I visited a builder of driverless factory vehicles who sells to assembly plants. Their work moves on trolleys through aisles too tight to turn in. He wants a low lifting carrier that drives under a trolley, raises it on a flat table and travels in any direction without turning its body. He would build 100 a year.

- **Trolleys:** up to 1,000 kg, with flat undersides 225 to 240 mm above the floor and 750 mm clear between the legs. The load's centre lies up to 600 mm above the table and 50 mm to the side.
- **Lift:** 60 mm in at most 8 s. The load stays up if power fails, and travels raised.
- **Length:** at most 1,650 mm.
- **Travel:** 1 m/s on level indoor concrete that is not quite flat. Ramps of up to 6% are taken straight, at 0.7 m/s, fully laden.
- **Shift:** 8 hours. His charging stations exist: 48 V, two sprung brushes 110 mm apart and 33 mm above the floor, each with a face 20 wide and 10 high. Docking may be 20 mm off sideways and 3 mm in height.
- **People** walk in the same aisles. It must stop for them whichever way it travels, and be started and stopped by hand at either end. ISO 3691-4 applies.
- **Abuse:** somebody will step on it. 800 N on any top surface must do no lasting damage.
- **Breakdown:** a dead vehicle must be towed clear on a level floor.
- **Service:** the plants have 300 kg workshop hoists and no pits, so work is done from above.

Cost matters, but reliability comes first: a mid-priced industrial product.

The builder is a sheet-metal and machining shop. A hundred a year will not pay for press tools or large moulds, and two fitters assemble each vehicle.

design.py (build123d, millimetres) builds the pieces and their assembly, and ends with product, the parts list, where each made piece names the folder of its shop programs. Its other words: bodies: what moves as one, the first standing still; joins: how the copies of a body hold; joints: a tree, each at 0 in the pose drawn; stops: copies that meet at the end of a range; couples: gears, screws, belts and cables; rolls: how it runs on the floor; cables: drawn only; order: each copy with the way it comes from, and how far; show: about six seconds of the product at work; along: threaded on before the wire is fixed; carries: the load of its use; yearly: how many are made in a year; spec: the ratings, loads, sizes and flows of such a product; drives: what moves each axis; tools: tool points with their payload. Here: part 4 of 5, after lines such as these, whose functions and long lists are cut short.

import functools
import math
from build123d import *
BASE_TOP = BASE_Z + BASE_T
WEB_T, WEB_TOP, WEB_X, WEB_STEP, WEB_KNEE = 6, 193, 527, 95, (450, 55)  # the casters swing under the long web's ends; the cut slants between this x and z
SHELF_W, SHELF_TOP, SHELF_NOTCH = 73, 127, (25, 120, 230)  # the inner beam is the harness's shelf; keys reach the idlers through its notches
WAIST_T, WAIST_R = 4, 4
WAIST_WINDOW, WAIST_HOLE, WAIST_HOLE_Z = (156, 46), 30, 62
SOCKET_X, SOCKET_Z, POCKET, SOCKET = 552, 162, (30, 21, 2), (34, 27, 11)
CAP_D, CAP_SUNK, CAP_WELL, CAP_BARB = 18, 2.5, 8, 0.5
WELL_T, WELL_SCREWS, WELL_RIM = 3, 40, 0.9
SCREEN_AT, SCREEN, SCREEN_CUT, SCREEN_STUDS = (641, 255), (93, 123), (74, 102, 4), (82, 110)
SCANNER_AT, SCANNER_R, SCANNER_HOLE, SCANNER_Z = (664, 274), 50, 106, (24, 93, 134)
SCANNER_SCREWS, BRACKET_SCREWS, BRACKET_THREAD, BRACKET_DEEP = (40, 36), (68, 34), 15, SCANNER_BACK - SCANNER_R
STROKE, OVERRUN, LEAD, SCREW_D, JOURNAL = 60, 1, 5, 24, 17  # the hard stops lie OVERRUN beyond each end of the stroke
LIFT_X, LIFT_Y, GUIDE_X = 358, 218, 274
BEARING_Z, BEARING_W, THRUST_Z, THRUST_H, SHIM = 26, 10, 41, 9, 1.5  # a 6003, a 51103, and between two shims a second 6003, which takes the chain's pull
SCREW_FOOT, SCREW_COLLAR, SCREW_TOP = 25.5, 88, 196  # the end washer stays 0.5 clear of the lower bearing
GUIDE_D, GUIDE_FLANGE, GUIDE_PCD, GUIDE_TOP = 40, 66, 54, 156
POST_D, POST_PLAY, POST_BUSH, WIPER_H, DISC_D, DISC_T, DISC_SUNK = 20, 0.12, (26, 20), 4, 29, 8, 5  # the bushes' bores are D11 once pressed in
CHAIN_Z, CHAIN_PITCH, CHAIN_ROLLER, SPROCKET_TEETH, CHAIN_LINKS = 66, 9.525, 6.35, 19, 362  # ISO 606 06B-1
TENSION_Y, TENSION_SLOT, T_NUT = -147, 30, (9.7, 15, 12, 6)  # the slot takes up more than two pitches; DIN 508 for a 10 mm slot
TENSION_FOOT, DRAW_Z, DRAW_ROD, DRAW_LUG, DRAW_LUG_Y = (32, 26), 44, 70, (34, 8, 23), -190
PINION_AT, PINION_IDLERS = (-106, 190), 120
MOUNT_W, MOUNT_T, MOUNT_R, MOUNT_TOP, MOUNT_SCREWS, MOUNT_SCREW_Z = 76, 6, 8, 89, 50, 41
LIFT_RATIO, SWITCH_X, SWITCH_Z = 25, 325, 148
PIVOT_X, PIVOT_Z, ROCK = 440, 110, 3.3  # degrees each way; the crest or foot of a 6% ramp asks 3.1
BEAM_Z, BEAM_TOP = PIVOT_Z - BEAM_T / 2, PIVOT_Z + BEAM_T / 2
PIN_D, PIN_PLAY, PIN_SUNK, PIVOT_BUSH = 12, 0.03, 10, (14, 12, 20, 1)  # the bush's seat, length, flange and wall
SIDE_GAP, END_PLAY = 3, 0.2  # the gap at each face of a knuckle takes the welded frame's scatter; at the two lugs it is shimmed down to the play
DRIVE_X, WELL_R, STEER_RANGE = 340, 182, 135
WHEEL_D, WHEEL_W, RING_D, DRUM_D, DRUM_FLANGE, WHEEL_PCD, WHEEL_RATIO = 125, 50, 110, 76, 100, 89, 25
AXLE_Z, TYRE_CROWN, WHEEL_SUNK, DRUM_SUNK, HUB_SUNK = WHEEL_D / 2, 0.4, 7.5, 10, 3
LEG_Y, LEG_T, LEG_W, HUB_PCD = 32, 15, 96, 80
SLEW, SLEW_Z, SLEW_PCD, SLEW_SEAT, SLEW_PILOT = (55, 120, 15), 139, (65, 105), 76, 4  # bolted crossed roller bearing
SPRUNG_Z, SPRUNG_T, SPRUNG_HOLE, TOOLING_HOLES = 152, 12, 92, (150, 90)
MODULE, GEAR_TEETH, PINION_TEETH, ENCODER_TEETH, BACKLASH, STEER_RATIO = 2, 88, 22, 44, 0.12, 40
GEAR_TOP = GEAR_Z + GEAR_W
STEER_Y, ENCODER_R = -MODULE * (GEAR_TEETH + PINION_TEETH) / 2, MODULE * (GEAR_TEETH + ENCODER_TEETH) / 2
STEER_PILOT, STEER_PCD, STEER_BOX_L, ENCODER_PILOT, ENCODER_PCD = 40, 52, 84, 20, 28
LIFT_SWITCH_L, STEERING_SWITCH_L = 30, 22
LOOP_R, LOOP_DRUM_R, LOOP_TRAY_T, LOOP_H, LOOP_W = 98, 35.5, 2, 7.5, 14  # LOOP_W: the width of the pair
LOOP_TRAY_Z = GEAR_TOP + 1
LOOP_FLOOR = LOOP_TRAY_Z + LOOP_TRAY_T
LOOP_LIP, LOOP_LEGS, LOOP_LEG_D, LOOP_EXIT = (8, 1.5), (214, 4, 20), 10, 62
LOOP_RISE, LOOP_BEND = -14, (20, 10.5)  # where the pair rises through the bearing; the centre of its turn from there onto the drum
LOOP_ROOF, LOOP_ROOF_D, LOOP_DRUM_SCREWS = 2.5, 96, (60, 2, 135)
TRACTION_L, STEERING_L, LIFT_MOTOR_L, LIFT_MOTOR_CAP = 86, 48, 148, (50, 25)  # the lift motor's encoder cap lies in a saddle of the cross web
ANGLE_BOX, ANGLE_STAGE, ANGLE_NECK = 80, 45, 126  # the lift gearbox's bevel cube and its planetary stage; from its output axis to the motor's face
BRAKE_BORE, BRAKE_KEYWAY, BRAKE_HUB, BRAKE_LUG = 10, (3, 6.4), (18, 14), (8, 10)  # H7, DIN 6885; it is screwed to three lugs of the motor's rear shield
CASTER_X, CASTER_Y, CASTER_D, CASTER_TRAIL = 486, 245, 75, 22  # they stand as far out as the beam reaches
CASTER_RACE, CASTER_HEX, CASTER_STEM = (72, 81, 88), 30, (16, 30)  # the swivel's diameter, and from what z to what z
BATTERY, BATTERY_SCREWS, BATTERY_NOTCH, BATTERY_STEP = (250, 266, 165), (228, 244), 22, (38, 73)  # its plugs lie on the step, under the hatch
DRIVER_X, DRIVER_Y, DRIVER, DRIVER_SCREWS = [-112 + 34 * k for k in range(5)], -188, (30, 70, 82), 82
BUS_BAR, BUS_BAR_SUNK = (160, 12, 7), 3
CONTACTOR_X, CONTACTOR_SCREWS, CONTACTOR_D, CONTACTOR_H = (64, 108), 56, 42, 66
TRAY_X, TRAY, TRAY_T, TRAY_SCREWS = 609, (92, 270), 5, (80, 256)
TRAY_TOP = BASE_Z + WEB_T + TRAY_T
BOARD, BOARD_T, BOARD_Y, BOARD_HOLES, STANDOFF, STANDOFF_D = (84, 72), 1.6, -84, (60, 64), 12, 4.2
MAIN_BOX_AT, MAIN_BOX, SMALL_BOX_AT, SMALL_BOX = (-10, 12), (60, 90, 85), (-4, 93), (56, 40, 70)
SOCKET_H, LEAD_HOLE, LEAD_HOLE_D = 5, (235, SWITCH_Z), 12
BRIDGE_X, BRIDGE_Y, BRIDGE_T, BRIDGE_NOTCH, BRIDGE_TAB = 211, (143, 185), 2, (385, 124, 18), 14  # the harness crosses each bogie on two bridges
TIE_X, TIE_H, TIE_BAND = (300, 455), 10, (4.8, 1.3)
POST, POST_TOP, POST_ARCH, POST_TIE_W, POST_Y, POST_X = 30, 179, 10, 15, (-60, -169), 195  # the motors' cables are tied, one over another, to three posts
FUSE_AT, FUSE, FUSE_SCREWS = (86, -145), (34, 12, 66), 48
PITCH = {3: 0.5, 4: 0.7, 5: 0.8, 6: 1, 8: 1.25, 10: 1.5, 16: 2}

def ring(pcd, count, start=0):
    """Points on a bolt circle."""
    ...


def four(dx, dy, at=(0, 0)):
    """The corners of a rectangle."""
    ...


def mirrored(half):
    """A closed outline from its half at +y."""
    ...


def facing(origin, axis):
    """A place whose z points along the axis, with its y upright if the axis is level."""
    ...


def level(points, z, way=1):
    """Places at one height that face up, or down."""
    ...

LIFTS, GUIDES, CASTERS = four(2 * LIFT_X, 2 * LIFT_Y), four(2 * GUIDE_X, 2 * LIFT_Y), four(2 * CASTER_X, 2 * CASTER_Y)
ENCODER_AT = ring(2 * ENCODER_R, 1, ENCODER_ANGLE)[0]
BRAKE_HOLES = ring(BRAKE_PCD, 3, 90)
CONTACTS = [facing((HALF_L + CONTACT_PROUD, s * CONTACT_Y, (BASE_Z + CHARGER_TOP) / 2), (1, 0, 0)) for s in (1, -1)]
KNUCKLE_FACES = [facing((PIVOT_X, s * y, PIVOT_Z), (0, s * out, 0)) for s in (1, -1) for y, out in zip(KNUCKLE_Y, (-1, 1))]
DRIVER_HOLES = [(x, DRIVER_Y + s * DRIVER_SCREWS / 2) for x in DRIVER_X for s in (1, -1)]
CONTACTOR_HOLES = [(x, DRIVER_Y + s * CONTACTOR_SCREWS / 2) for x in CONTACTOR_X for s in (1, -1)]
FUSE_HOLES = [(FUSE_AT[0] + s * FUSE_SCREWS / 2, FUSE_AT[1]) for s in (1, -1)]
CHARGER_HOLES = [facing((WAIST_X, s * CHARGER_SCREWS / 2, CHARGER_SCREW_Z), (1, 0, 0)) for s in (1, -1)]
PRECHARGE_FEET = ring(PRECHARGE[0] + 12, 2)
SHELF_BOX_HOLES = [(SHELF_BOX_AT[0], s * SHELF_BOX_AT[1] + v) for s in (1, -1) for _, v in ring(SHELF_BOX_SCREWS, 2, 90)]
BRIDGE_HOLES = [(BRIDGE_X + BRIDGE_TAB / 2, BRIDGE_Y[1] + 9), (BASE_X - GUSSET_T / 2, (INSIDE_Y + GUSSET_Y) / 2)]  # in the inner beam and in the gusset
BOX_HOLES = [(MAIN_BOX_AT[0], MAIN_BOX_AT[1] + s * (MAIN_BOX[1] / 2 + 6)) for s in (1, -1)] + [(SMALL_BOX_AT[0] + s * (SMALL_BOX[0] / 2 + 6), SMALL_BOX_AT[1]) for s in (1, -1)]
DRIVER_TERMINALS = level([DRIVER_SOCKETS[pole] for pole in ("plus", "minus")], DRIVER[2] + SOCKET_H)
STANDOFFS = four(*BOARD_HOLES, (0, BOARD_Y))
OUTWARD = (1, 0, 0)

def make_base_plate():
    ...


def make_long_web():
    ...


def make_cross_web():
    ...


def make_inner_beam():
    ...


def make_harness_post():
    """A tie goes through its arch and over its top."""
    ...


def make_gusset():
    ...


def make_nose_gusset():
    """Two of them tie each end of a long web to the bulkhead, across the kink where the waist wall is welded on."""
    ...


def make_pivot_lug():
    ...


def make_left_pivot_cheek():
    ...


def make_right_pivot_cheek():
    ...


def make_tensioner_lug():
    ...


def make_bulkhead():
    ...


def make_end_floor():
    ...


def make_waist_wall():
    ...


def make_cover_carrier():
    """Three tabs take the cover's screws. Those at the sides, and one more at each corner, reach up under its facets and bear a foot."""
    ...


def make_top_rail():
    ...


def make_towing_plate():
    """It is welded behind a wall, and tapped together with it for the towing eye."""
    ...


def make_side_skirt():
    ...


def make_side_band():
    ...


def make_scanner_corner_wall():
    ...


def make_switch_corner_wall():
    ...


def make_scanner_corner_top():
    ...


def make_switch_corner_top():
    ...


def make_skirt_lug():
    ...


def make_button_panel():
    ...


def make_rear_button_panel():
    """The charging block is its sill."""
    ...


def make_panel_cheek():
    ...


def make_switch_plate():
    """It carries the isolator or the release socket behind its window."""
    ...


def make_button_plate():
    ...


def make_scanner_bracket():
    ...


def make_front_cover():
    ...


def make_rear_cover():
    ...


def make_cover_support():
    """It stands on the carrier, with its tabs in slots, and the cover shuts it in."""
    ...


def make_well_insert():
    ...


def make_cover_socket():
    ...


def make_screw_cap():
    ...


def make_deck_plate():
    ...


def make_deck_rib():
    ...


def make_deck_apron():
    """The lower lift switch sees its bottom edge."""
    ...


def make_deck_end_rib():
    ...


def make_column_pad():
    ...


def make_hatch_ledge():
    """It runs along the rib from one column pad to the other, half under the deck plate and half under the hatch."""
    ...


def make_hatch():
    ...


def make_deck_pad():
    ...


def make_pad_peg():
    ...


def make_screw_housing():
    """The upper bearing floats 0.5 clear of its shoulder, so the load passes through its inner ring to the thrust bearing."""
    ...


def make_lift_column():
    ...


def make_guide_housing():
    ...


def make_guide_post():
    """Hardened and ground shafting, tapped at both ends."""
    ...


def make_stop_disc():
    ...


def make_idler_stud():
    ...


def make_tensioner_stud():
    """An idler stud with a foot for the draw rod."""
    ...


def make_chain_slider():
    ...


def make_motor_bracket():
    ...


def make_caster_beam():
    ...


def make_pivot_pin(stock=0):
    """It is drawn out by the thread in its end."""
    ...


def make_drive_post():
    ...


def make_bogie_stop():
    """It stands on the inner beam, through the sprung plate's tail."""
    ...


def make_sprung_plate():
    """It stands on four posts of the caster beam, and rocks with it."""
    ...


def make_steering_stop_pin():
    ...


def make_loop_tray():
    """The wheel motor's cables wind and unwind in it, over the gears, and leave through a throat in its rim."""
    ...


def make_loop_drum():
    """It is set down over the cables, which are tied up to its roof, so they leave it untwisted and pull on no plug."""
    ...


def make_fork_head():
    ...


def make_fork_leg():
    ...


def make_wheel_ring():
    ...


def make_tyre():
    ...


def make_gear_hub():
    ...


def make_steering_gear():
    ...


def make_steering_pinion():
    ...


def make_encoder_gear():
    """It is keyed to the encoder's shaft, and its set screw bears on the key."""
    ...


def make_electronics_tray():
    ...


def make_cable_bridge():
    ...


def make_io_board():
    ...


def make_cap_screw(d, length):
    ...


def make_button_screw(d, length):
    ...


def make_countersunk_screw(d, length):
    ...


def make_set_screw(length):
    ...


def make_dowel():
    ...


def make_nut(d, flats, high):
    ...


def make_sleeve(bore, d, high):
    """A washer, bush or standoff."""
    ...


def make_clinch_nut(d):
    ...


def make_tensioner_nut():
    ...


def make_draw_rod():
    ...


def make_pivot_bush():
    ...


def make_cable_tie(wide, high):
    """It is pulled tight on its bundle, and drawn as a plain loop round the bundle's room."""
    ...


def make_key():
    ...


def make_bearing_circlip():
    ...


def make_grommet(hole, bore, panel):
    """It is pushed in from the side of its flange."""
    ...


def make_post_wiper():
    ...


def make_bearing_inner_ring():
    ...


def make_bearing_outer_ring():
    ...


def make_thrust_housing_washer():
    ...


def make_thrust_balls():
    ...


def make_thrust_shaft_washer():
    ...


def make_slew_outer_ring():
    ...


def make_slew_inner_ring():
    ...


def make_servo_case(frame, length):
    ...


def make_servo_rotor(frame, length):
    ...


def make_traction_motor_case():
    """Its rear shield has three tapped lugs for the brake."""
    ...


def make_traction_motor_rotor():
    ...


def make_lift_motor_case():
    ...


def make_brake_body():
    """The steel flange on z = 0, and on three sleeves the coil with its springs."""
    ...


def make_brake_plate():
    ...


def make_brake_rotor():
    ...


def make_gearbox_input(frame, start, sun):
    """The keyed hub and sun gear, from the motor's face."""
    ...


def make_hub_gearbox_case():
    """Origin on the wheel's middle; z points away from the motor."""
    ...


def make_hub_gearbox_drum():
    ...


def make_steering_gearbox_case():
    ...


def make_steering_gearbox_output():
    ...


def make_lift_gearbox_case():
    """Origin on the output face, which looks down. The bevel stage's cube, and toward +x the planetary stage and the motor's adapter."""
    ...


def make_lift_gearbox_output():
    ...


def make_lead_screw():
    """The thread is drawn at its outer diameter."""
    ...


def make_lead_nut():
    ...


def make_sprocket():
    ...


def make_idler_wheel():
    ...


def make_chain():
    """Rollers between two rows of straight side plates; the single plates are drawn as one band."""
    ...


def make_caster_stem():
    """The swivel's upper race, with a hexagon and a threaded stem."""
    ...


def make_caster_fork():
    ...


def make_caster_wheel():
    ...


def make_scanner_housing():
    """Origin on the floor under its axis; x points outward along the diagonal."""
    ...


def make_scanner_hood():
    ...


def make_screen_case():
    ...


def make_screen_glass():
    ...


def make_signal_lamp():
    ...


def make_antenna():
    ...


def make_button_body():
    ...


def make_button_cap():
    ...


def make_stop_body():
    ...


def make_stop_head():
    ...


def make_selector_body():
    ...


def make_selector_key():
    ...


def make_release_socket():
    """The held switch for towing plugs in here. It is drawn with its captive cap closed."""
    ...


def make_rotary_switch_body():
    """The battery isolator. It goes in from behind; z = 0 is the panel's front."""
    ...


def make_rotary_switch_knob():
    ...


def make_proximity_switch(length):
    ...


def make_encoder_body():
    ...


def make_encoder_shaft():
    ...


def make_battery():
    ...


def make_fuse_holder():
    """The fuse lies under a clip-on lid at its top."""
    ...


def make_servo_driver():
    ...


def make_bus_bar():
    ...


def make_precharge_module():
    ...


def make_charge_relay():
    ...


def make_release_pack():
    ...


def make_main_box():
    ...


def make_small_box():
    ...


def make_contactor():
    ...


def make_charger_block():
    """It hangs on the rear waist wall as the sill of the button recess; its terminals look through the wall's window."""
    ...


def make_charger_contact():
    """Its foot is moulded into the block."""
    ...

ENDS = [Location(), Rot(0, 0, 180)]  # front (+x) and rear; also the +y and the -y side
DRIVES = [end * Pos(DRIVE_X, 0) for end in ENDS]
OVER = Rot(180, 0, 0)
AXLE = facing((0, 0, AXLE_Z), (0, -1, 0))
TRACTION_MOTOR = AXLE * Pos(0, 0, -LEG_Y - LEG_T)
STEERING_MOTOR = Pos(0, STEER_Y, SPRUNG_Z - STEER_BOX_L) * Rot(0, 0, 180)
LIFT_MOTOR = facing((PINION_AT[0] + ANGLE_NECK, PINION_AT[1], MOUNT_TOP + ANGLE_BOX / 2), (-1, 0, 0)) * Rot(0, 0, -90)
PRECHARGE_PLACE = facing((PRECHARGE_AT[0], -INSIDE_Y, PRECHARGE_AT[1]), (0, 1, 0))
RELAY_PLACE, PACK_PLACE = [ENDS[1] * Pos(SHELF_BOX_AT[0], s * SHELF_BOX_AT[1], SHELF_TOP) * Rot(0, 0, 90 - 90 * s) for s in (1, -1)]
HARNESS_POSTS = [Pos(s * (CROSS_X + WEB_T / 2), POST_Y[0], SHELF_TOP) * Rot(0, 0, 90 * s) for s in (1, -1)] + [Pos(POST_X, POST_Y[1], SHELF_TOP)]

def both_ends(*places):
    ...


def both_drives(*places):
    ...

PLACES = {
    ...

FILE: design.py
    "Loop drum screw": both_drives(*level(ring(*LOOP_DRUM_SCREWS), LOOP_FLOOR + LOOP_H + LOOP_ROOF)),
    "Drum tie": both_drives(Pos(0, LOOP_BEND[1], LOOP_FLOOR) * Rot(0, 0, 90)),
    "Loop tie": both_drives(Pos(-LOOP_EXIT, LOOP_W / 2 - LOOP_R, LOOP_TRAY_Z) * Rot(0, 0, 180)),

    "Caster stem": level(CASTERS, 0),
    "Caster fork": level(CASTERS, 0),
    "Caster wheel": [facing((x - CASTER_TRAIL, y, CASTER_D / 2), (0, s, 0)) for x, y in CASTERS for s in (1, -1)],
    "Caster nut": level(CASTERS, BEAM_TOP),

    "Battery": [Pos(0, 0, BASE_TOP)],
    "Battery screw": level(four(*BATTERY_SCREWS), BASE_TOP + 3),
    "Servo driver": level([(x, DRIVER_Y) for x in DRIVER_X], BASE_TOP),
    "Contactor": level([(x, DRIVER_Y) for x in CONTACTOR_X], BASE_TOP),
    "Fuse holder": [Pos(*FUSE_AT, BASE_TOP)],
    "Foot screw": level(DRIVER_HOLES + CONTACTOR_HOLES + FUSE_HOLES, BASE_TOP + 3),
    "Bus bar": [Pos(DRIVER_X[2], DRIVER_Y, BASE_TOP) * at for at in DRIVER_TERMINALS],
    "Bus bar screw": [Pos(x, DRIVER_Y, BASE_TOP + BUS_BAR[2] - BUS_BAR_SUNK) * at for at in DRIVER_TERMINALS for x in DRIVER_X],
    "Precharge module": [PRECHARGE_PLACE],
    "Precharge screw": [PRECHARGE_PLACE * Pos(*p, 3) for p in PRECHARGE_FEET],
    "Charge relay": [RELAY_PLACE],
    "Release pack": [PACK_PLACE],
    "Shelf screw": [ENDS[1] * at for at in level(SHELF_BOX_HOLES, SHELF_TOP + 3)],
    "Cable bridge": both_ends(*[Pos(0, 0, SHELF_TOP + BRIDGE_T / 2) * turn for turn in (Location(), OVER)]),
    "Bridge screw": both_ends(*level(mirrored(BRIDGE_HOLES), SHELF_TOP + BRIDGE_T)),
    "Harness tie": both_ends(*[Pos(x, s * sum(BRIDGE_Y) / 2, SHELF_TOP) * Rot(0, 0, 90 + 90 * s) for s in (1, -1) for x in TIE_X]),
    "Post tie": [at * Pos(0, (POST_TIE_W - WEB_T) / 2, POST_ARCH) for at in HARNESS_POSTS],
    "Charging block": ENDS[1:],
    "Charging contact": [ENDS[1] * at for at in CONTACTS],
    "Charger screw": [ENDS[1] * at * Pos(0, 0, -WAIST_T) * OVER for at in CHARGER_HOLES],
    "Electronics tray": both_ends(Pos(TRAY_X, 0, TRAY_TOP - TRAY_T)),
    "Tray screw": both_ends(*level(four(*TRAY_SCREWS, (TRAY_X, 0)), TRAY_TOP)),
    "Standoff": both_ends(*[Pos(TRAY_X + x, y, TRAY_TOP - TRAY_T) for x, y in STANDOFFS]),
    "IO board": both_ends(Pos(TRAY_X, BOARD_Y, TRAY_TOP - TRAY_T + STANDOFF)),
    "Board screw": both_ends(*[Pos(TRAY_X + x, y, TRAY_TOP - TRAY_T + STANDOFF + BOARD_T) for x, y in STANDOFFS]),
    "Navigation computer": [ENDS[0] * Pos(TRAY_X + MAIN_BOX_AT[0], MAIN_BOX_AT[1], TRAY_TOP)],
    "Safety PLC": [ENDS[1] * Pos(TRAY_X + MAIN_BOX_AT[0], MAIN_BOX_AT[1], TRAY_TOP)],
    "Ethernet switch": [ENDS[0] * Pos(TRAY_X + SMALL_BOX_AT[0], SMALL_BOX_AT[1], TRAY_TOP)],
    "DC converter": [ENDS[1] * Pos(TRAY_X + SMALL_BOX_AT[0], SMALL_BOX_AT[1], TRAY_TOP)],
    "Unit screw": both_ends(*[Pos(TRAY_X + x, y, TRAY_TOP + 3) for x, y in BOX_HOLES]),
}


def placed(name, piece):
    return [at * piece for at in PLACES[name]]


if __name__ == "__main__":
    assembly = Compound(children=[
        *placed("Base plate", make_base_plate()),  # Base plate
        *placed("Long web", make_long_web()),  # Long web
        *placed("Cross web", make_cross_web()),  # Cross web
        *placed("Inner beam", make_inner_beam()),  # Inner beam
        *placed("Harness post", make_harness_post()),  # Harness post
        *placed("Gusset", make_gusset()),  # Gusset
        *placed("Pivot lug", make_pivot_lug()),  # Pivot lug
        *placed("Left pivot cheek", make_left_pivot_cheek()),  # Left pivot cheek
        *placed("Right pivot cheek", make_right_pivot_cheek()),  # Right pivot cheek
        *placed("Tensioner lug", make_tensioner_lug()),  # Tensioner lug
        *placed("Bulkhead", make_bulkhead()),  # Bulkhead
        *placed("End floor", make_end_floor()),  # End floor
        *placed("Waist wall", make_waist_wall()),  # Waist wall
        *placed("Cover carrier", make_cover_carrier()),  # Cover carrier
        *placed("Nose gusset", make_nose_gusset()),  # Nose gusset
        *placed("Top rail", make_top_rail()),  # Top rail
        *placed("Towing plate", make_towing_plate()),  # Towing plate
        *placed("Waist grommet", make_grommet(WAIST_HOLE, 24, WAIST_T)),  # Waist grommet
        *placed("Web grommet", make_grommet(LEAD_HOLE_D, 8, WEB_T)),  # Web grommet
        *placed("Side skirt", make_side_skirt()),  # Side skirt
        *placed("Side band", make_side_band()),  # Side band
        *placed("Skirt nut", make_clinch_nut(6)),  # Skirt nut
        *placed("Band nut", make_clinch_nut(6)),  # Band nut
        *placed("Skirt screw", make_button_screw(6, 16)),  # Skirt screw
        *placed("Band screw", make_button_screw(6, 12)),  # Band screw
        *placed("Scanner corner wall", make_scanner_corner_wall()),  # Scanner corner wall
        *placed("Switch corner wall", make_switch_corner_wall()),  # Switch corner wall
        *placed("Scanner corner top", make_scanner_corner_top()),  # Scanner corner top
        *placed("Switch corner top", make_switch_corner_top()),  # Switch corner top
        *placed("Skirt lug", make_skirt_lug()),  # Skirt lug
        *placed("Lug screw", make_button_screw(6, 10)),  # Lug screw
        *placed("Scanner bracket", make_scanner_bracket()),  # Scanner bracket
        *placed("Bracket screw", make_button_screw(6, 16)),  # Bracket screw
        *placed("Scanner screw", make_cap_screw(5, 16)),  # Scanner screw
        *placed("Scanner housing", make_scanner_housing()),  # Scanner housing
        *placed("Scanner hood", make_scanner_hood()),  # Scanner hood
        *placed("Button panel", make_button_panel()),  # Button panel
        *placed("Rear button panel", make_rear_button_panel()),  # Rear button panel
        *placed("Panel cheek", make_panel_cheek()),  # Panel cheek
        *placed("Button plate", make_button_plate()),  # Button plate
        *placed("Start button body", make_button_body()),  # Start button body
        *placed("Start button cap", make_button_cap()),  # Start button cap
        *placed("Reset button body", make_button_body()),  # Reset button body
        *placed("Reset button cap", make_button_cap()),  # Reset button cap
        *placed("Mode selector body", make_selector_body()),  # Mode selector body
        *placed("Mode selector key", make_selector_key()),  # Mode selector key
        *placed("Emergency stop body", make_stop_body()),  # Emergency stop body
        *placed("Emergency stop head", make_stop_head()),  # Emergency stop head
        *placed("Control nut", make_nut(22, 26, 4)),  # Control nut
        *placed("Switch plate", make_switch_plate()),  # Switch plate
        *placed("Rotary switch body", make_rotary_switch_body()),  # Rotary switch body
        *placed("Rotary switch nut", make_nut(22, 26, 4)),  # Rotary switch nut
        *placed("Rotary switch knob", make_rotary_switch_knob()),  # Rotary switch knob
        *placed("Release socket body", make_release_socket()),  # Release socket body
        *placed("Release socket nut", make_nut(22, 26, 4)),  # Release socket nut
        *placed("Front cover", make_front_cover()),  # Front cover
        *placed("Rear cover", make_rear_cover()),  # Rear cover
        *placed("Cover support", make_cover_support()),  # Cover support
        *placed("Cover socket", make_cover_socket()),  # Cover socket
        *placed("Cover nut", make_clinch_nut(4)),  # Cover nut
        *placed("Cover sleeve", make_sleeve(4.3, 7, SOCKET[2] - CAP_WELL)),  # Cover sleeve
        *placed("Cover washer", make_sleeve(4.3, 12, 1)),  # Cover washer
        *placed("Cover screw", make_button_screw(4, 12)),  # Cover screw
        *placed("Screw cap", make_screw_cap()),  # Screw cap
        *placed("Screen case", make_screen_case()),  # Screen case
        *placed("Screen glass", make_screen_glass()),  # Screen glass
        *placed("Screen nut", make_nut(3, 5.5, 2.4)),  # Screen nut
        *placed("Well insert", make_well_insert()),  # Well insert
        *placed("Signal lamp", make_signal_lamp()),  # Signal lamp
        *placed("Antenna", make_antenna()),  # Antenna
        *placed("Well screw", make_cap_screw(4, 10)),  # Well screw
        *placed("Deck plate", make_deck_plate()),  # Deck plate
        *placed("Deck rib", make_deck_rib()),  # Deck rib
        *placed("Deck apron", make_deck_apron()),  # Deck apron
        *placed("Deck end rib", make_deck_end_rib()),  # Deck end rib
        *placed("Column pad", make_column_pad()),  # Column pad
        *placed("Hatch ledge", make_hatch_ledge()),  # Hatch ledge
        *placed("Hatch", make_hatch()),  # Hatch
        *placed("Hatch screw", make_countersunk_screw(5, 12)),  # Hatch screw
        *placed("Deck pad", make_deck_pad()),  # Deck pad
        *placed("Pad peg", make_pad_peg()),  # Pad peg
        *placed("Deck screw", make_button_screw(6, 25)),  # Deck screw
        *placed("Post screw", make_button_screw(8, 25)),  # Post screw
        *placed("Screw housing", make_screw_housing()),  # Screw housing
        *placed("Screw housing screw", make_cap_screw(6, 16)),  # Screw housing screw
        *placed("Radial bearing outer ring", make_bearing_outer_ring()),  # Radial bearing outer ring
        *placed("Radial bearing inner ring", make_bearing_inner_ring()),  # Radial bearing inner ring
        *placed("Bearing shim", make_sleeve(JOURNAL, 24, SHIM)),  # Bearing shim
        *placed("Bearing circlip", make_bearing_circlip()),  # Bearing circlip
        *placed("Thrust bearing housing washer", make_thrust_housing_washer()),  # Thrust bearing housing washer
        *placed("Thrust bearing balls", make_thrust_balls()),  # Thrust bearing balls
        *placed("Thrust bearing shaft washer", make_thrust_shaft_washer()),  # Thrust bearing shaft washer
        *placed("Lead screw", make_lead_screw()),  # Lead screw
        *placed("Lead nut", make_lead_nut()),  # Lead nut
        *placed("Lead nut screw", make_cap_screw(6, 25)),  # Lead nut screw
        *placed("Lift column", make_lift_column()),  # Lift column
        *placed("Sprocket", make_sprocket()),  # Sprocket
        *placed("Sprocket key", make_key()),  # Sprocket key
        *placed("End washer", make_sleeve(8.4, 24, 2)),  # End washer
        *placed("End screw", make_button_screw(8, 16)),  # End screw
        *placed("Guide housing", make_guide_housing()),  # Guide housing
        *placed("Guide housing screw", make_cap_screw(6, 16)),  # Guide housing screw
        *placed("Guide bush", make_sleeve(POST_D + POST_PLAY, POST_BUSH[0] + 0.1, POST_BUSH[1])),  # Guide bush
        *placed("Post wiper", make_post_wiper()),  # Post wiper
        *placed("Guide post", make_guide_post()),  # Guide post
        *placed("Stop disc", make_stop_disc()),  # Stop disc
        *placed("Stop disc screw", make_button_screw(8, 20)),  # Stop disc screw
        *placed("Idler stud", make_idler_stud()),  # Idler stud
        *placed("Tensioner stud", make_tensioner_stud()),  # Tensioner stud
        *placed("Idler inner ring", make_bearing_inner_ring()),  # Idler inner ring
        *placed("Idler sprocket", make_idler_wheel()),  # Idler sprocket
        *placed("Idler washer", make_sleeve(8.4, 21, 4)),  # Idler washer
        *placed("Idler lock washer", make_sleeve(8.7, 13.5, 2.5)),  # Idler lock washer
        *placed("Idler screw", make_cap_screw(8, 60)),  # Idler screw
        *placed("Tensioner screw", make_cap_screw(8, 60)),  # Tensioner screw
        *placed("Tensioner nut", make_tensioner_nut()),  # Tensioner nut
        *placed("Draw rod", make_draw_rod()),  # Draw rod
        *placed("Draw nut", make_nut(8, 13, 6.8)),  # Draw nut
        *placed("Lift chain", make_chain()),  # Lift chain
        *placed("Chain slider", make_chain_slider()),  # Chain slider
        *placed("Slider screw", make_cap_screw(5, 30)),  # Slider screw
        *placed("Motor bracket", make_motor_bracket()),  # Motor bracket
        *placed("Motor bracket screw", make_cap_screw(6, 12)),  # Motor bracket screw
        *placed("Lift gearbox case", make_lift_gearbox_case()),  # Lift gearbox case
        *placed("Lift gearbox output", make_lift_gearbox_output()),  # Lift gearbox output
        *placed("Lift gearbox input", make_gearbox_input(80, 4, ANGLE_NECK - 18.2)),  # Lift gearbox input
        *placed("Lift gearbox screw", make_button_screw(6, 16)),  # Lift gearbox screw
        *placed("Lift motor case", make_lift_motor_case()),  # Lift motor case
        *placed("Lift motor rotor", make_servo_rotor(80, LIFT_MOTOR_L - LIFT_MOTOR_CAP[1])),  # Lift motor rotor
        *placed("Lift motor screw", make_cap_screw(6, 20)),  # Lift motor screw
        *placed("Lift switch", make_proximity_switch(LIFT_SWITCH_L)),  # Lift switch
        *placed("Lift switch nut", make_nut(8, 13, 4)),  # Lift switch nut
        *placed("Caster beam", make_caster_beam()),  # Caster beam
        *placed("Pivot bush", make_pivot_bush()),  # Pivot bush
        *placed("Pivot pin", make_pivot_pin()),  # Pivot pin
        *placed("Pivot shim", make_sleeve(PIN_D, 18, SIDE_GAP - END_PLAY)),  # Pivot shim
        *placed("Keeper washer", make_sleeve(8.4, 24, 2)),  # Keeper washer
        *placed("Keeper screw", make_button_screw(8, 12)),  # Keeper screw
        *placed("Drive post", make_drive_post()),  # Drive post
        *placed("Drive post screw", make_cap_screw(10, 60)),  # Drive post screw
        *placed("Bogie stop", make_bogie_stop()),  # Bogie stop
        *placed("Bogie stop screw", make_cap_screw(8, 65)),  # Bogie stop screw
        *placed("Sprung plate", make_sprung_plate()),  # Sprung plate
        *placed("Slewing bearing outer ring", make_slew_outer_ring()),  # Slewing bearing outer ring
        *placed("Slewing bearing inner ring", make_slew_inner_ring()),  # Slewing bearing inner ring
        *placed("Outer ring screw", make_cap_screw(5, 16)),  # Outer ring screw
        *placed("Fork head", make_fork_head()),  # Fork head
        *placed("Fork head screw", make_cap_screw(5, 16)),  # Fork head screw
        *placed("Fork leg", make_fork_leg()),  # Fork leg
        *placed("Hub gearbox case", make_hub_gearbox_case()),  # Hub gearbox case
        *placed("Hub gearbox drum", make_hub_gearbox_drum()),  # Hub gearbox drum
        *placed("Hub gearbox input", make_gearbox_input(60, 4, LEG_Y + LEG_T + 15)),  # Hub gearbox input
        *placed("Hub gearbox screw", make_cap_screw(6, 20)),  # Hub gearbox screw
        *placed("Traction motor case", make_traction_motor_case()),  # Traction motor case
        *placed("Traction motor rotor", make_traction_motor_rotor()),  # Traction motor rotor
        *placed("Traction motor screw", make_cap_screw(5, 20)),  # Traction motor screw
        *placed("Wheel brake body", make_brake_body()),  # Wheel brake body
        *placed("Wheel brake plate", make_brake_plate()),  # Wheel brake plate
        *placed("Wheel brake rotor", make_brake_rotor()),  # Wheel brake rotor
        *placed("Wheel brake screw", make_cap_screw(4, 45)),  # Wheel brake screw
        *placed("Wheel ring", make_wheel_ring()),  # Wheel ring
        *placed("Tyre", make_tyre()),  # Tyre
        *placed("Wheel screw", make_cap_screw(5, 40)),  # Wheel screw
        *placed("Gear hub", make_gear_hub()),  # Gear hub
        *placed("Fork dowel", make_dowel()),  # Fork dowel
        *placed("Gear dowel", make_dowel()),  # Gear dowel
        *placed("Steering gear", make_steering_gear()),  # Steering gear
        *placed("Steering gear screw", make_cap_screw(5, 25)),  # Steering gear screw
        *placed("Steering gearbox case", make_steering_gearbox_case()),  # Steering gearbox case
        *placed("Steering gearbox output", make_steering_gearbox_output()),  # Steering gearbox output
        *placed("Steering gearbox input", make_gearbox_input(60, 4, STEER_BOX_L - 20.1)),  # Steering gearbox input
        *placed("Steering gearbox screw", make_cap_screw(5, 16)),  # Steering gearbox screw
        *placed("Steering motor case", make_servo_case(60, STEERING_L)),  # Steering motor case
        *placed("Steering motor rotor", make_servo_rotor(60, STEERING_L)),  # Steering motor rotor
        *placed("Steering motor screw", make_cap_screw(5, 16)),  # Steering motor screw
        *placed("Steering pinion", make_steering_pinion()),  # Steering pinion
        *placed("Pinion washer", make_sleeve(6.4, 18, 1.6)),  # Pinion washer
        *placed("Pinion screw", make_button_screw(6, 12)),  # Pinion screw
        *placed("Encoder body", make_encoder_body()),  # Encoder body
        *placed("Encoder shaft", make_encoder_shaft()),  # Encoder shaft
        *placed("Encoder screw", make_button_screw(3, 16)),  # Encoder screw
        *placed("Encoder gear", make_encoder_gear()),  # Encoder gear
        *placed("Encoder set screw", make_set_screw(5)),  # Encoder set screw
        *placed("Steering stop pin", make_steering_stop_pin()),  # Steering stop pin
        *placed("Steering switch", make_proximity_switch(STEERING_SWITCH_L)),  # Steering switch
        *placed("Steering switch nut", make_nut(8, 13, 4)),  # Steering switch nut
        *placed("Loop tray", make_loop_tray()),  # Loop tray
        *placed("Loop tray screw", make_button_screw(4, 20)),  # Loop tray screw
        *placed("Loop drum", make_loop_drum()),  # Loop drum
        *placed("Loop drum screw", make_button_screw(4, 20)),  # Loop drum screw
        *placed("Drum tie", make_cable_tie(LOOP_W, TIE_H)),  # Drum tie
        *placed("Loop tie", make_cable_tie(LOOP_W, TIE_H)),  # Loop tie
        *placed("Caster stem", make_caster_stem()),  # Caster stem
        *placed("Caster fork", make_caster_fork()),  # Caster fork
        *placed("Caster wheel", make_caster_wheel()),  # Caster wheel
        *placed("Caster nut", make_nut(CASTER_STEM[0], 24, 8)),  # Caster nut
        *placed("Battery", make_battery()),  # Battery
        *placed("Battery screw", make_cap_screw(6, 12)),  # Battery screw
        *placed("Servo driver", make_servo_driver()),  # Servo driver
        *placed("Contactor", make_contactor()),  # Contactor
        *placed("Fuse holder", make_fuse_holder()),  # Fuse holder
        *placed("Bus bar", make_bus_bar()),  # Bus bar
        *placed("Bus bar screw", make_button_screw(4, 10)),  # Bus bar screw
        *placed("Precharge module", make_precharge_module()),  # Precharge module
        *placed("Precharge screw", make_cap_screw(4, 8)),  # Precharge screw
        *placed("Charge relay", make_charge_relay()),  # Charge relay
        *placed("Release pack", make_release_pack()),  # Release pack
        *placed("Shelf screw", make_cap_screw(4, 8)),  # Shelf screw
        *placed("Cable bridge", make_cable_bridge()),  # Cable bridge
        *placed("Bridge screw", make_button_screw(5, 8)),  # Bridge screw
        *placed("Harness tie", make_cable_tie(BRIDGE_Y[1] - BRIDGE_Y[0], TIE_H)),  # Harness tie
        *placed("Post tie", make_cable_tie(POST_TIE_W, POST_TOP - SHELF_TOP - POST_ARCH)),  # Post tie
        *placed("Charging block", make_charger_block()),  # Charging block
        *placed("Charging contact", make_charger_contact()),  # Charging contact
        *placed("Charger screw", make_button_screw(5, 12)),  # Charger screw
        *placed("Foot screw", make_cap_screw(5, 10)),  # Foot screw
        *placed("Electronics tray", make_electronics_tray()),  # Electronics tray
        *placed("Tray screw", make_button_screw(5, 10)),  # Tray screw
        *placed("Standoff", make_sleeve(3, STANDOFF_D, STANDOFF)),  # Standoff
        *placed("IO board", make_io_board()),  # IO board
        *placed("Board screw", make_button_screw(3, 6)),  # Board screw
        *placed("Navigation computer", make_main_box()),  # Navigation computer
        *placed("Safety PLC", make_main_box()),  # Safety PLC
        *placed("Ethernet switch", make_small_box()),  # Ethernet switch
        *placed("DC converter", make_small_box()),  # DC converter
        *placed("Unit screw", make_cap_screw(4, 8)),  # Unit screw
    ])


# ---------------------------------------------------------------- Product

def every(*pieces):
    return [f"{piece}-{k + 1}" for piece in pieces for k in range(len(PLACES[piece]))]


def share(k, among, *pieces):
    """The copies of these pieces that belong to one of several like groups."""
    return [copy for piece in pieces for copy in every(piece)[k * len(PLACES[piece]) // among:(k + 1) * len(PLACES[piece]) // among]]


def place_of(copy):
    piece, _, number = copy.rpartition("-")
    return PLACES[piece][int(number) - 1]


def point(place, *local):
    return [round(v, 4) for v in (place * Pos(*local or (0, 0, 0))).position]


def way(place, *local):
    return [round(v, 5) + 0.0 for v in (place * Pos(*local)).position - place.position]


def made(name, material, finish):
    return {name: {"folder": name.lower().replace(" ", "_"), "material": material, "finish": finish}}


def bought(name, **parts):
    """The parts of one bought unit: finish, grams and, if any, threads."""
    return {part.replace("_", " "): {"bought": name, "finish": v[0], "grams": v[1], **({"threads": v[2]} if v[2:] else {})} for part, v in parts.items()}


def thread(d, places, depth, male=False, pitch=None):
    return [{"male": male, "d": d, "pitch": pitch or PITCH[d], "from": point(at), "to": point(at, 0, 0, -depth)} for at in places]


BLACK, ORANGE, STEEL, DARK = "#272727 paint", "#f58025 paint", "bright steel", "blackened steel"
S235, S355, AL6061, FREE_CUTTING, SHAFTING = "mild steel S235", "structural steel S355", "aluminium 6061-T6", "free-cutting steel 11SMnPb30", "hardened shaft steel"
MADE = [
    *[(name, S355, BLACK) for name in ("Base plate", "Long web", "Cross web", "Inner beam", "Caster beam", "Gusset", "Bulkhead", "End floor", "Harness post",
                                       "Scanner corner top", "Switch corner top", "Skirt lug", "Deck plate", "Deck rib", "Deck apron", "Deck end rib", "Column pad", "Hatch")],
    *[(name, S235, BLACK) for name in ("Waist wall", "Cover carrier", "Top rail", "Side skirt", "Scanner corner wall", "Switch corner wall",
                                       "Button panel", "Panel cheek", "Switch plate", "Hatch ledge")],
    ("Side band", S235, ORANGE), ("Front cover", "ABS", ORANGE), ("Rear cover", "ABS", ORANGE),
    ("Cover socket", "PA12", ORANGE), ("Screw cap", "PA12", ORANGE), ("Well insert", "PA12", ORANGE),
    ("Button plate", "aluminium 5052-H32", "#8c8c8e paint"), ("Scanner bracket", AL6061, "black anodised aluminium"),
    ("Deck pad", "rubber NBR", "#222222 rubber"), ("Pad peg", "rubber NBR", "#222222 rubber"),
    ("Chain slider", "acetal (POM)", "white plastic"), ("Loop tray", "PA12", "white plastic"), ("Steering stop pin", "alloy steel 42CrMo4", DARK),
    ("Screw housing", FREE_CUTTING, DARK), ("Lift column", AL6061, "aluminium"), ("Guide housing", AL6061, "aluminium"), ("Guide post", SHAFTING, "ground steel"),
    ("Stop disc", FREE_CUTTING, DARK), ("Idler stud", FREE_CUTTING, DARK), ("Motor bracket", S235, "zinc steel"),
    ("Sprung plate", S355, DARK), ("Fork head", S355, DARK), ("Fork leg", S355, DARK), ("Wheel ring", "steel C45", "grey steel"), ("Tyre", "TPU", "#e0561c rubber"),
    ("Gear hub", FREE_CUTTING, DARK), ("Steering gear", "steel C45", STEEL), ("Steering pinion", "alloy steel 42CrMo4", STEEL), ("Encoder gear", FREE_CUTTING, STEEL),
    ("Pivot pin", "alloy steel 42CrMo4", "ground steel"), ("Drive post", FREE_CUTTING, DARK), ("Tensioner stud", FREE_CUTTING, DARK), ("Loop drum", "PA12", "white plastic"),
    ("Electronics tray", "aluminium 5052-H32", "aluminium"), ("IO board", "FR4", "green"), ("Cable bridge", "aluminium 5052-H32", "aluminium"),
    *[(name, S355, BLACK) for name in ("Pivot lug", "Left pivot cheek", "Right pivot cheek", "Tensioner lug", "Nose gusset", "Towing plate")],
    ("Rear button panel", S235, BLACK), ("Cover support", "aluminium 5052-H32", "aluminium"), ("Bogie stop", FREE_CUTTING, DARK),
]

STANDARD = {
    "Skirt screw": "ISO7380 M6x16", "Band screw": "ISO7380 M6x12", "Lug screw": "ISO7380 M6x10", "Bracket screw": "ISO7380 M6x16",
    "Scanner screw": "ISO4762 M5x16", "Cover screw": "ISO7380 M4x12", "Well screw": "ISO4762 M4x10", "Deck screw": "ISO7380 M6x25",
    "Post screw": "ISO7380 M8x25", "Screw housing screw": "ISO4762 M6x16", "Lead nut screw": "ISO4762 M6x25", "End screw": "ISO7380 M8x16",
    "Guide housing screw": "ISO4762 M6x16", "Stop disc screw": "ISO7380 M8x20", "Idler screw": "ISO4762 M8x60", "Tensioner screw": "ISO4762 M8x60",
    "Motor bracket screw": "ISO4762 M6x12", "Slider screw": "ISO4762 M5x30", "Loop tray screw": "ISO7380 M4x20", "Lift gearbox screw": "ISO7380 M6x16",
    "Lift motor screw": "ISO4762 M6x20", "Outer ring screw": "ISO4762 M5x16", "Fork head screw": "ISO4762 M5x16", "Loop drum screw": "ISO7380 M4x20",
    "Hub gearbox screw": "ISO4762 M6x20", "Traction motor screw": "ISO4762 M5x20", "Wheel screw": "ISO4762 M5x40", "Steering gear screw": "ISO4762 M5x25",
    "Steering gearbox screw": "ISO4762 M5x16", "Steering motor screw": "ISO4762 M5x16", "Pinion screw": "ISO7380 M6x12", "Encoder screw": "ISO7380 M3x16",
    "Drive post screw": "ISO4762 M10x60", "Keeper screw": "ISO7380 M8x12", "Caster nut": "ISO4035 M16", "Battery screw": "ISO4762 M6x12",
    "Foot screw": "ISO4762 M5x10", "Tray screw": "ISO7380 M5x10", "Board screw": "ISO7380 M3x6", "Unit screw": "ISO4762 M4x8",
    "Bus bar screw": "ISO7380 M4x10", "Precharge screw": "ISO4762 M4x8", "Shelf screw": "ISO4762 M4x8", "Bridge screw": "ISO7380 M5x8", "Charger screw": "ISO7380 M5x12",
    "Skirt nut": "CLINCH M6", "Band nut": "CLINCH M6", "Cover nut": "CLINCH M4", "Screen nut": "ISO4032 M3", "Standoff": "STANDOFF M3x12",
    "Lift switch nut": "ISO4035 M8x1", "Steering switch nut": "ISO4035 M8x1", "Encoder set screw": "ISO4026 M4x5", "Draw rod": f"ROD M8x{DRAW_ROD}", "Draw nut": "ISO4032 M8",
    "Hatch screw": "ISO10642 M5x12", "Bogie stop screw": "ISO4762 M8x65", "Wheel brake screw": "ISO4762 M4x45",
    "Radial bearing outer ring": "BEARING 6003", "Radial bearing inner ring": "BEARING 6003",
}
BARREL = thread(22, [Location()], 14, True, 1.5)
ROTARY_BARREL = thread(22, [Pos(0, 0, 5)], 8, True, 1.5)
RING_THREAD = thread(22, [Pos(0, 0, 4)], 4, pitch=1.5)
SCANNER_REAR = facing((-SCANNER_R, 0, WAIST_HOLE_Z), (-1, 0, 0))
UNITS = [
    bought("safety laser scanner 275 deg, 24 V 7 W, Ethernet", Scanner_housing=("#e3c20a paint", 950, thread(5, [SCANNER_REAR * Pos(p) for p in four(*SCANNER_SCREWS)], 9)),
           Scanner_hood=("black plastic", 200)),
    bought("touchscreen 4.3 inch, stud mounted, 24 V 5 W, Ethernet", Screen_case=("#8f9294 plastic", 220, thread(3, level(four(*SCREEN_STUDS), 0), 8, True)), Screen_glass=("#43474b plastic", 40)),
    bought("dome signal lamp, LED 24 V 3 W", Signal_lamp=("white plastic", 110, thread(4, level(ring(WELL_SCREWS, 2), 0, -1), 8))),
    bought("Wi-Fi puck antenna", Antenna=("black plastic", 80, thread(4, level(ring(WELL_SCREWS, 2), 0, -1), 8))),
    bought("flush push button 22 mm, green, 1 NO, 24 V", Start_button_body=("stainless steel", 30, BARREL), Start_button_cap=("#1e9628 plastic", 3)),
    bought("flush push button 22 mm, blue, 2 NO, 24 V", Reset_button_body=("stainless steel", 30, BARREL), Reset_button_cap=("#2a5fd0 plastic", 3)),
    bought("key selector 22 mm, 2 positions, 1 NO and 1 NC, 24 V", Mode_selector_body=("black plastic", 45, BARREL), Mode_selector_key=("black plastic", 15)),
    bought("emergency stop 22 mm, twist release, 3 NC", Emergency_stop_body=("white plastic", 45, BARREL), Emergency_stop_head=("#d81418 plastic", 9)),
    bought("ring nut M22 x 1.5", Control_nut=("nickel", 6, RING_THREAD), Release_socket_nut=("nickel", 6, RING_THREAD), Rotary_switch_nut=("black plastic", 3, RING_THREAD)),
    bought("rotary battery isolator 60 V 100 A, 1 pole, M8 studs, with star knob", Rotary_switch_body=("black plastic", 260, ROTARY_BARREL), Rotary_switch_knob=("#3a3a3a plastic", 8)),
    bought("panel socket 22 mm, 2 poles, 24 V 3 A, with captive cap, for a held switch on a 3 m lead", Release_socket_body=("#e3c20a plastic", 50, BARREL)),
    bought("thrust ball bearing 51103, 17 x 30 x 9", Thrust_bearing_housing_washer=("ground steel", 9.6), Thrust_bearing_balls=(STEEL, 6.5),
           Thrust_bearing_shaft_washer=("ground steel", 9.9)),
    bought("trapezoidal lead screw Tr24 x 5, rolled, end machined, with flanged bronze nut",
           Lead_screw=(STEEL, 420, thread(8, level([(0, 0)], SCREW_FOOT, -1), 18)), Lead_nut=("bronze", 390)),
    bought("sprocket 06B-1, 19 teeth, bore 17, keyway 5", Sprocket=("steel", 180)),
    bought("parallel key DIN6885 A 5 x 5 x 20", Sprocket_key=("steel", 4)),
    bought("large washer ISO7093 M8", **dict.fromkeys(("End_washer", "Keeper_washer"), ("zinc steel", 6))),
    bought("shim ring DIN 988, 17 x 24 x 1.5", Bearing_shim=("spring steel", 2.6)),
    bought("flanged composite bush 12 x 14 x 12, flange 20, steel-backed PTFE", Pivot_bush=("grey steel", 4.9)),
    bought("shim rings DIN 988, 12 x 18, stacked to fit, 2.8 on a true frame", Pivot_shim=("steel", 3.1)),
    bought("hardened dowel pin 6 m6 x 20, steel, ISO 8734", **dict.fromkeys(("Fork_dowel", "Gear_dowel"), ("ground steel", 4.4))),
    bought("wedge lock washer pair M8, 8.7 x 13.5 x 2.5", Idler_lock_washer=("zinc steel", 1.5)),
    bought("T-slot nut DIN 508, M8 for a 10 mm slot", Tensioner_nut=(DARK, 13, thread(8, [Pos(0, 0, T_NUT[2] - T_NUT[3])], T_NUT[2]))),
    bought("nylon cable tie, 4.8 wide", **dict.fromkeys(("Loop_tie", "Drum_tie", "Harness_tie", "Post_tie"), ("black plastic", 1))),
    bought("screw-down fuse holder with a 6.3 A fuse, 80 V DC", Fuse_holder=("black plastic", 30)),
    bought("heavy washer DIN7349 M8", Idler_washer=("zinc steel", 9)),
    bought("circlip DIN 472 for a 35 mm bore", Bearing_circlip=("blackened spring steel", 3.3)),
    {"Waist grommet": {"bought": "rubber grommet for a 30 mm hole, 30 x 24, 4 mm panel", "material": "rubber", "finish": "black rubber", "grams": 4, "flexible": True},
     "Web grommet": {"bought": "rubber grommet for a 12 mm hole, 12 x 8, 6 mm panel", "material": "rubber", "finish": "black rubber", "grams": 1.5, "flexible": True}},
    bought("large washer ISO7093 M4", Cover_washer=("zinc steel", 0.8)),
    bought("steel spacer sleeve 4.3 x 7 x 3", Cover_sleeve=("zinc steel", 0.6)),
    bought("large washer ISO7093 M6", Pinion_washer=("zinc steel", 3)),
    bought("polymer plain bush 20 x 26 x 20, running dry", Guide_bush=("dark grey plastic", 5.5)),
    bought("steel-cased rod wiper 20 x 26 x 4", Post_wiper=("black plastic", 3)),
    bought("idler sprocket 06B-1, 19 teeth, on a sealed ball bearing, bore 17", Idler_inner_ring=("ground steel", 14), Idler_sprocket=("steel", 105)),
    bought(f"roller chain 06B-1, simplex, {CHAIN_LINKS} pitches", Lift_chain=("grey steel", round(0.41 * CHAIN_LINKS * CHAIN_PITCH))),
    bought("bevel gearbox 5:1 with a planetary input stage 5:1, frame 80, 60 N m",
           Lift_gearbox_case=("aluminium", 3700, thread(6, [facing((ANGLE_NECK, 0, ANGLE_BOX / 2), OUTWARD) * Pos(p) for p in ring(90, 4, 45)] + level(ring(70, 4, 45), 0, -1), 16)),
           Lift_gearbox_output=(STEEL, 470, thread(8, level([(0, 0)], SCREW_COLLAR - MOUNT_TOP - 24.5, -1), 18)), Lift_gearbox_input=(STEEL, 150)),
    bought("servo motor 48 V 750 W, 2.39 N m, frame 80, with encoder and 24 V spring brake", Lift_motor_case=("black paint", 2600), Lift_motor_rotor=(STEEL, 900)),
    *[bought(f"inductive proximity switch M8 x {long}, 2 mm for all metals, PNP, 24 V", **{name: ("nickel", round(0.3 * long), thread(8, [Pos(0, 0, long)], long, True, 1))})
      for name, long in (("Lift_switch", LIFT_SWITCH_L), ("Steering_switch", STEERING_SWITCH_L))],
    bought("bolted crossed roller bearing 55 x 120 x 15, static 29.5 kN", Slewing_bearing_outer_ring=("ground steel", 631),
           Slewing_bearing_inner_ring=("ground steel", 369, thread(5, level(ring(SLEW_PCD[0], 8), SLEW[2]), SLEW[2]))),
    bought("planetary hub gearbox 25:1, 75 N m peak, with sealed wheel bearings for 4 kN", Hub_gearbox_case=(DARK, 1100, thread(6, level(ring(HUB_PCD, 4), -LEG_Y, -1), 8)),
           Hub_gearbox_drum=(DARK, 1050, thread(5, level(ring(WHEEL_PCD, 6), DRUM_SUNK - WHEEL_W / 2), 8)), Hub_gearbox_input=(STEEL, 90)),
    bought("servo motor 48 V 400 W, 1.27 N m, frame 60, 5000 rpm, with safety encoder, rear shaft and lugs for a brake",
           Traction_motor_case=("black paint", 900, thread(4, level(BRAKE_HOLES, -TRACTION_L, -1), BRAKE_LUG[1])), Traction_motor_rotor=(STEEL, 400)),
    bought("spring-applied brake 1.2 N m, the 2 N m size with fewer springs, 24 V, bore 10, 76 x 37, flange", Wheel_brake_body=("zinc steel", 638), Wheel_brake_plate=("grey steel", 126), Wheel_brake_rotor=(DARK, 53)),
    bought("planetary gearbox 40:1, two stages, frame 60, 60 N m peak",
           Steering_gearbox_case=("aluminium", 950, thread(5, level(ring(STEER_PCD, 4, 45), 0) + level(ring(70, 4, 45), -STEER_BOX_L, -1), 12)),
           Steering_gearbox_output=(STEEL, 125, thread(6, [Pos(0, 0, GEAR_TOP - 0.5 - SPRUNG_Z)], 14)), Steering_gearbox_input=(STEEL, 80)),
    bought("flat servo motor 48 V 150 W, 0.48 N m, frame 60, with encoder", Steering_motor_case=("black paint", 450), Steering_motor_rotor=(STEEL, 150)),
    bought("absolute multi-turn safety encoder 36 mm, PL d, keyed 10 mm shaft, CANopen Safety, 24 V", Encoder_body=("aluminium", 90, thread(3, level(ring(ENCODER_PCD, 3, 60), 0), 6)), Encoder_shaft=(STEEL, 30)),
    bought("twin-wheel swivel castor 75 mm, polyurethane, 100 high, 500 kg, threaded stem M16 x 30",
           Caster_stem=("zinc steel", 300, thread(CASTER_STEM[0], [Pos(0, 0, BEAM_Z + CASTER_STEM[1])], CASTER_STEM[1], True)), Caster_fork=("zinc steel", 550), Caster_wheel=("#e0561c rubber", 560)),
    bought("Li-ion NMC battery 48 V 50 Ah, 13 prismatic cells in a steel case, with CAN BMS, thermistors, 80 A fuse and charging port", Battery=("#2d4f7c paint", 16500)),
    bought("servo driver 48 V, 25 A, 60 A peak, 24 V logic, CANopen Safety with safe torque off, stop, speed and brake output",
           Servo_driver=("dark grey paint", 420, thread(4, DRIVER_TERMINALS, 8))),
    bought("insulated copper link bar 100 A, 5 poles at 34 mm", Bus_bar=("dark grey plastic", 70)),
    bought("DC contactor 48 V 100 A, coil 24 V with suppressor and mirror contact", Contactor=("black plastic", 200)),
    bought("precharge module 48 V, 22 ohm 50 W with relay, coil 24 V", Precharge_module=("aluminium", 110)),
    bought("DC charging relay 48 V 50 A, coil 24 V with mirror contact", Charge_relay=("black plastic", 190)),
    bought("brake release pack, NiMH 24 V 0.7 Ah with charger, fuse and diodes", Release_pack=("grey plastic", 320)),
    bought("charging contact block 48 V 40 A with two copper plates, for a station's sprung brushes",
           Charging_block=("grey plastic", 420, thread(5, [at * OVER for at in CHARGER_HOLES], 12)), Charging_contact=("copper", 77)),
    bought("navigation computer with gyro, Wi-Fi and CAN, fanless, 24 V 20 W", Navigation_computer=("aluminium", 700)),
    bought("safety PLC, PL d, CANopen Safety master with 3 Ethernet ports, 24 V 6 W", Safety_PLC=("#e3c20a plastic", 420)),
    bought("Ethernet switch, 8 ports, 24 V 3 W", Ethernet_switch=("dark grey paint", 220)),
    bought("DC converter 48 V to 24 V, 200 W, fused", DC_converter=("aluminium", 380)),
]

# Bodies and joints
SIDES, PANELS = ("front", "rear"), every("Button panel", "Rear button panel")
Z = [0, 0, 1]
bodies = {"frame": ["Base plate-1"],
          "deck": every("Deck plate", "Deck rib", "Deck apron", "Deck end rib", "Column pad", "Hatch ledge", "Hatch", "Hatch screw", "Deck pad", "Pad peg", "Deck screw", "Post screw",
                        "Lift column", "Lead nut", "Lead nut screw", "Guide post", "Stop disc", "Stop disc screw")}
# The controller works from 0 to STROKE; each lift switch answers 4 mm before its end, and the motor's encoder counts the rest.
# The deck comes down at 10 mm/s, and only while the scanners' fields are clear, since its edge closes on the top rails.
joints = [{"name": "lift", "type": "slide", "on": "frame", "moves": "deck", "at": [GUIDE_X, LIFT_Y, GUIDE_TOP], "axis": Z, "range": [-OVERRUN, STROKE + OVERRUN]}]
stops = [{"joint": "lift", "at": -OVERRUN, "between": ["Stop disc-1", "Base plate-1"]}, {"joint": "lift", "at": STROKE + OVERRUN, "between": ["Stop disc-1", "Guide housing-1"]}]
couples = []
# 2.39 N m x 25, through gearbox and chain at 0.85 and screws at 0.35; the driver limits the peak to what the gearbox bears
drives = [{"joint": "lift", "by": every("Lift motor case", "Lift motor rotor"), "rated": 22000, "peak": 26000, "speed": 10, "brake": True}]


def hinge(name, on, copies, place, **more):
    bodies[name] = copies
    joints.append({"name": name, "type": "hinge", "on": on, "moves": name, "at": point(place), "axis": way(place, 0, 0, 1), **more})


for k in range(4):
    hinge(f"lift screw {k + 1}", "frame", share(k, 4, "Lead screw", "Radial bearing inner ring", "Bearing shim", "Thrust bearing shaft washer")
          + share(k, 5, "Sprocket", "Sprocket key", "End washer", "End screw"), Pos(*LIFTS[k], THRUST_Z))
    hinge(f"thrust cage {k + 1}", "frame", share(k, 4, "Thrust bearing balls"), Pos(*LIFTS[k], THRUST_Z))
    couples.append({"follows": f"lift screw {k + 1}", "drive": "lift", "ratio": -360 / LEAD, "between": share(k, 4, "Lead screw", "Lead nut"), "unit": True})
hinge("lift pinion", "frame", every("Lift gearbox output") + share(4, 5, "Sprocket", "Sprocket key", "End washer", "End screw"), Pos(*PINION_AT, MOUNT_TOP))
hinge("lift rotor", "frame", every("Lift motor rotor", "Lift gearbox input"), LIFT_MOTOR)
couples += [{"follows": "lift pinion", "drive": "lift screw 1", "between": ["Sprocket-5", "Sprocket-1"], "belt": "Lift chain-1", "crossed": True},
            {"follows": "lift rotor", "drive": "lift pinion", "ratio": LIFT_RATIO, "between": every("Lift gearbox input", "Lift gearbox output"), "unit": True}]
for k, (idler, sprocket) in enumerate(zip(every("Idler sprocket"), (1, 4, 4, 3, 1, 2))):
    hinge(f"idler {k + 1}", "frame", [idler], place_of(idler))
    couples.append({"follows": f"idler {k + 1}", "drive": f"lift screw {sprocket}", "between": [idler, f"Sprocket-{sprocket}"], "belt": "Lift chain-1", "crossed": k > 1})

# The casters bear the rest, and all stay down up to a heeling moment of 1,800 N m (2,030 when running lengthwise), or 1,000 kg standing 184 off centre.
# Rated load: 1,000 kg, with its centre at most 600 above the pads and 50 to the side; in a sideways field stop with the deck up it heels by 1,390 N m.
for k, (side, drive) in enumerate(zip(SIDES, DRIVES)):
    own = functools.partial(share, k, 2)
    sprung, steer, wheel = f"{side} suspension", f"{side} steering", f"{side} wheel"
    hinge(sprung, "frame", own("Caster beam", "Pivot bush", "Caster stem", "Caster nut", "Drive post", "Drive post screw", "Sprung plate", "Slewing bearing outer ring",
                               "Outer ring screw", "Steering gearbox case", "Steering gearbox screw", "Steering motor case", "Steering motor screw", "Encoder body", "Encoder screw",
                               "Steering stop pin", "Steering switch", "Steering switch nut", "Loop tray", "Loop tray screw", "Loop tie"),
          ENDS[k] * KNUCKLE_FACES[1], range=[-ROCK, ROCK], holds_by="load")
    stops += [{"joint": sprung, "at": -ROCK, "between": own("Sprung plate", "Cross web")}, {"joint": sprung, "at": ROCK, "between": own("Sprung plate", "Bogie stop")}]
    # Each steering switch sees the fork's lug 4 degrees before the end of the range, and slows the axis.
    hinge(steer, sprung, own("Slewing bearing inner ring", "Fork head", "Fork head screw", "Fork leg", "Hub gearbox case", "Hub gearbox screw", "Traction motor case", "Traction motor screw",
                             "Wheel brake body", "Wheel brake plate", "Wheel brake screw", "Gear hub", "Fork dowel", "Gear dowel", "Steering gear", "Steering gear screw",
                             "Loop drum", "Loop drum screw", "Drum tie"), drive * Pos(0, 0, SLEW_Z), range=[-STEER_RANGE, STEER_RANGE])
    hinge(wheel, steer, own("Hub gearbox drum", "Wheel ring", "Tyre", "Wheel screw"), drive * AXLE)
    hinge(f"{wheel} rotor", steer, own("Traction motor rotor", "Hub gearbox input", "Wheel brake rotor"), drive * TRACTION_MOTOR)
    hinge(f"{steer} pinion", sprung, own("Steering gearbox output", "Steering pinion", "Pinion washer", "Pinion screw"), drive * Pos(0, STEER_Y, SPRUNG_Z))
    hinge(f"{steer} rotor", sprung, own("Steering motor rotor", "Steering gearbox input"), drive * STEERING_MOTOR)
    hinge(f"{steer} encoder", sprung, own("Encoder shaft", "Encoder gear", "Encoder set screw"), drive * Pos(*ENCODER_AT, SPRUNG_Z))
    couples += [{"follows": f"{wheel} rotor", "drive": wheel, "ratio": -WHEEL_RATIO, "between": own("Hub gearbox input", "Hub gearbox drum"), "unit": True},
                {"follows": f"{steer} pinion", "drive": steer, "ratio": -GEAR_TEETH / PINION_TEETH, "between": own("Steering pinion", "Steering gear")},
                {"follows": f"{steer} rotor", "drive": f"{steer} pinion", "ratio": STEER_RATIO, "between": own("Steering gearbox input", "Steering gearbox output"), "unit": True},
                {"follows": f"{steer} encoder", "drive": steer, "ratio": -GEAR_TEETH / ENCODER_TEETH, "between": own("Encoder gear", "Steering gear")}]
    # Each wheel pulls 375 N at 1 m/s, 470 N up to 0.8 m/s, and 1,120 N for seconds. Laden, the two speed up at 0.35 m/s2 and stop at 1 m/s2.
    # Their brakes hold 960 N, where a 6% slope asks 730: without power they stop it in 0.5 m from 1 m/s on the level, and in 0.7 m from 0.7 m/s downhill.
    drives += [{"joint": wheel, "by": own("Traction motor case", "Traction motor rotor"), "rated": 23.5, "peak": 70, "speed": 918, "brake": True},
               {"joint": steer, "by": own("Steering motor case", "Steering motor rotor"), "rated": 65, "peak": 190, "speed": 60}]
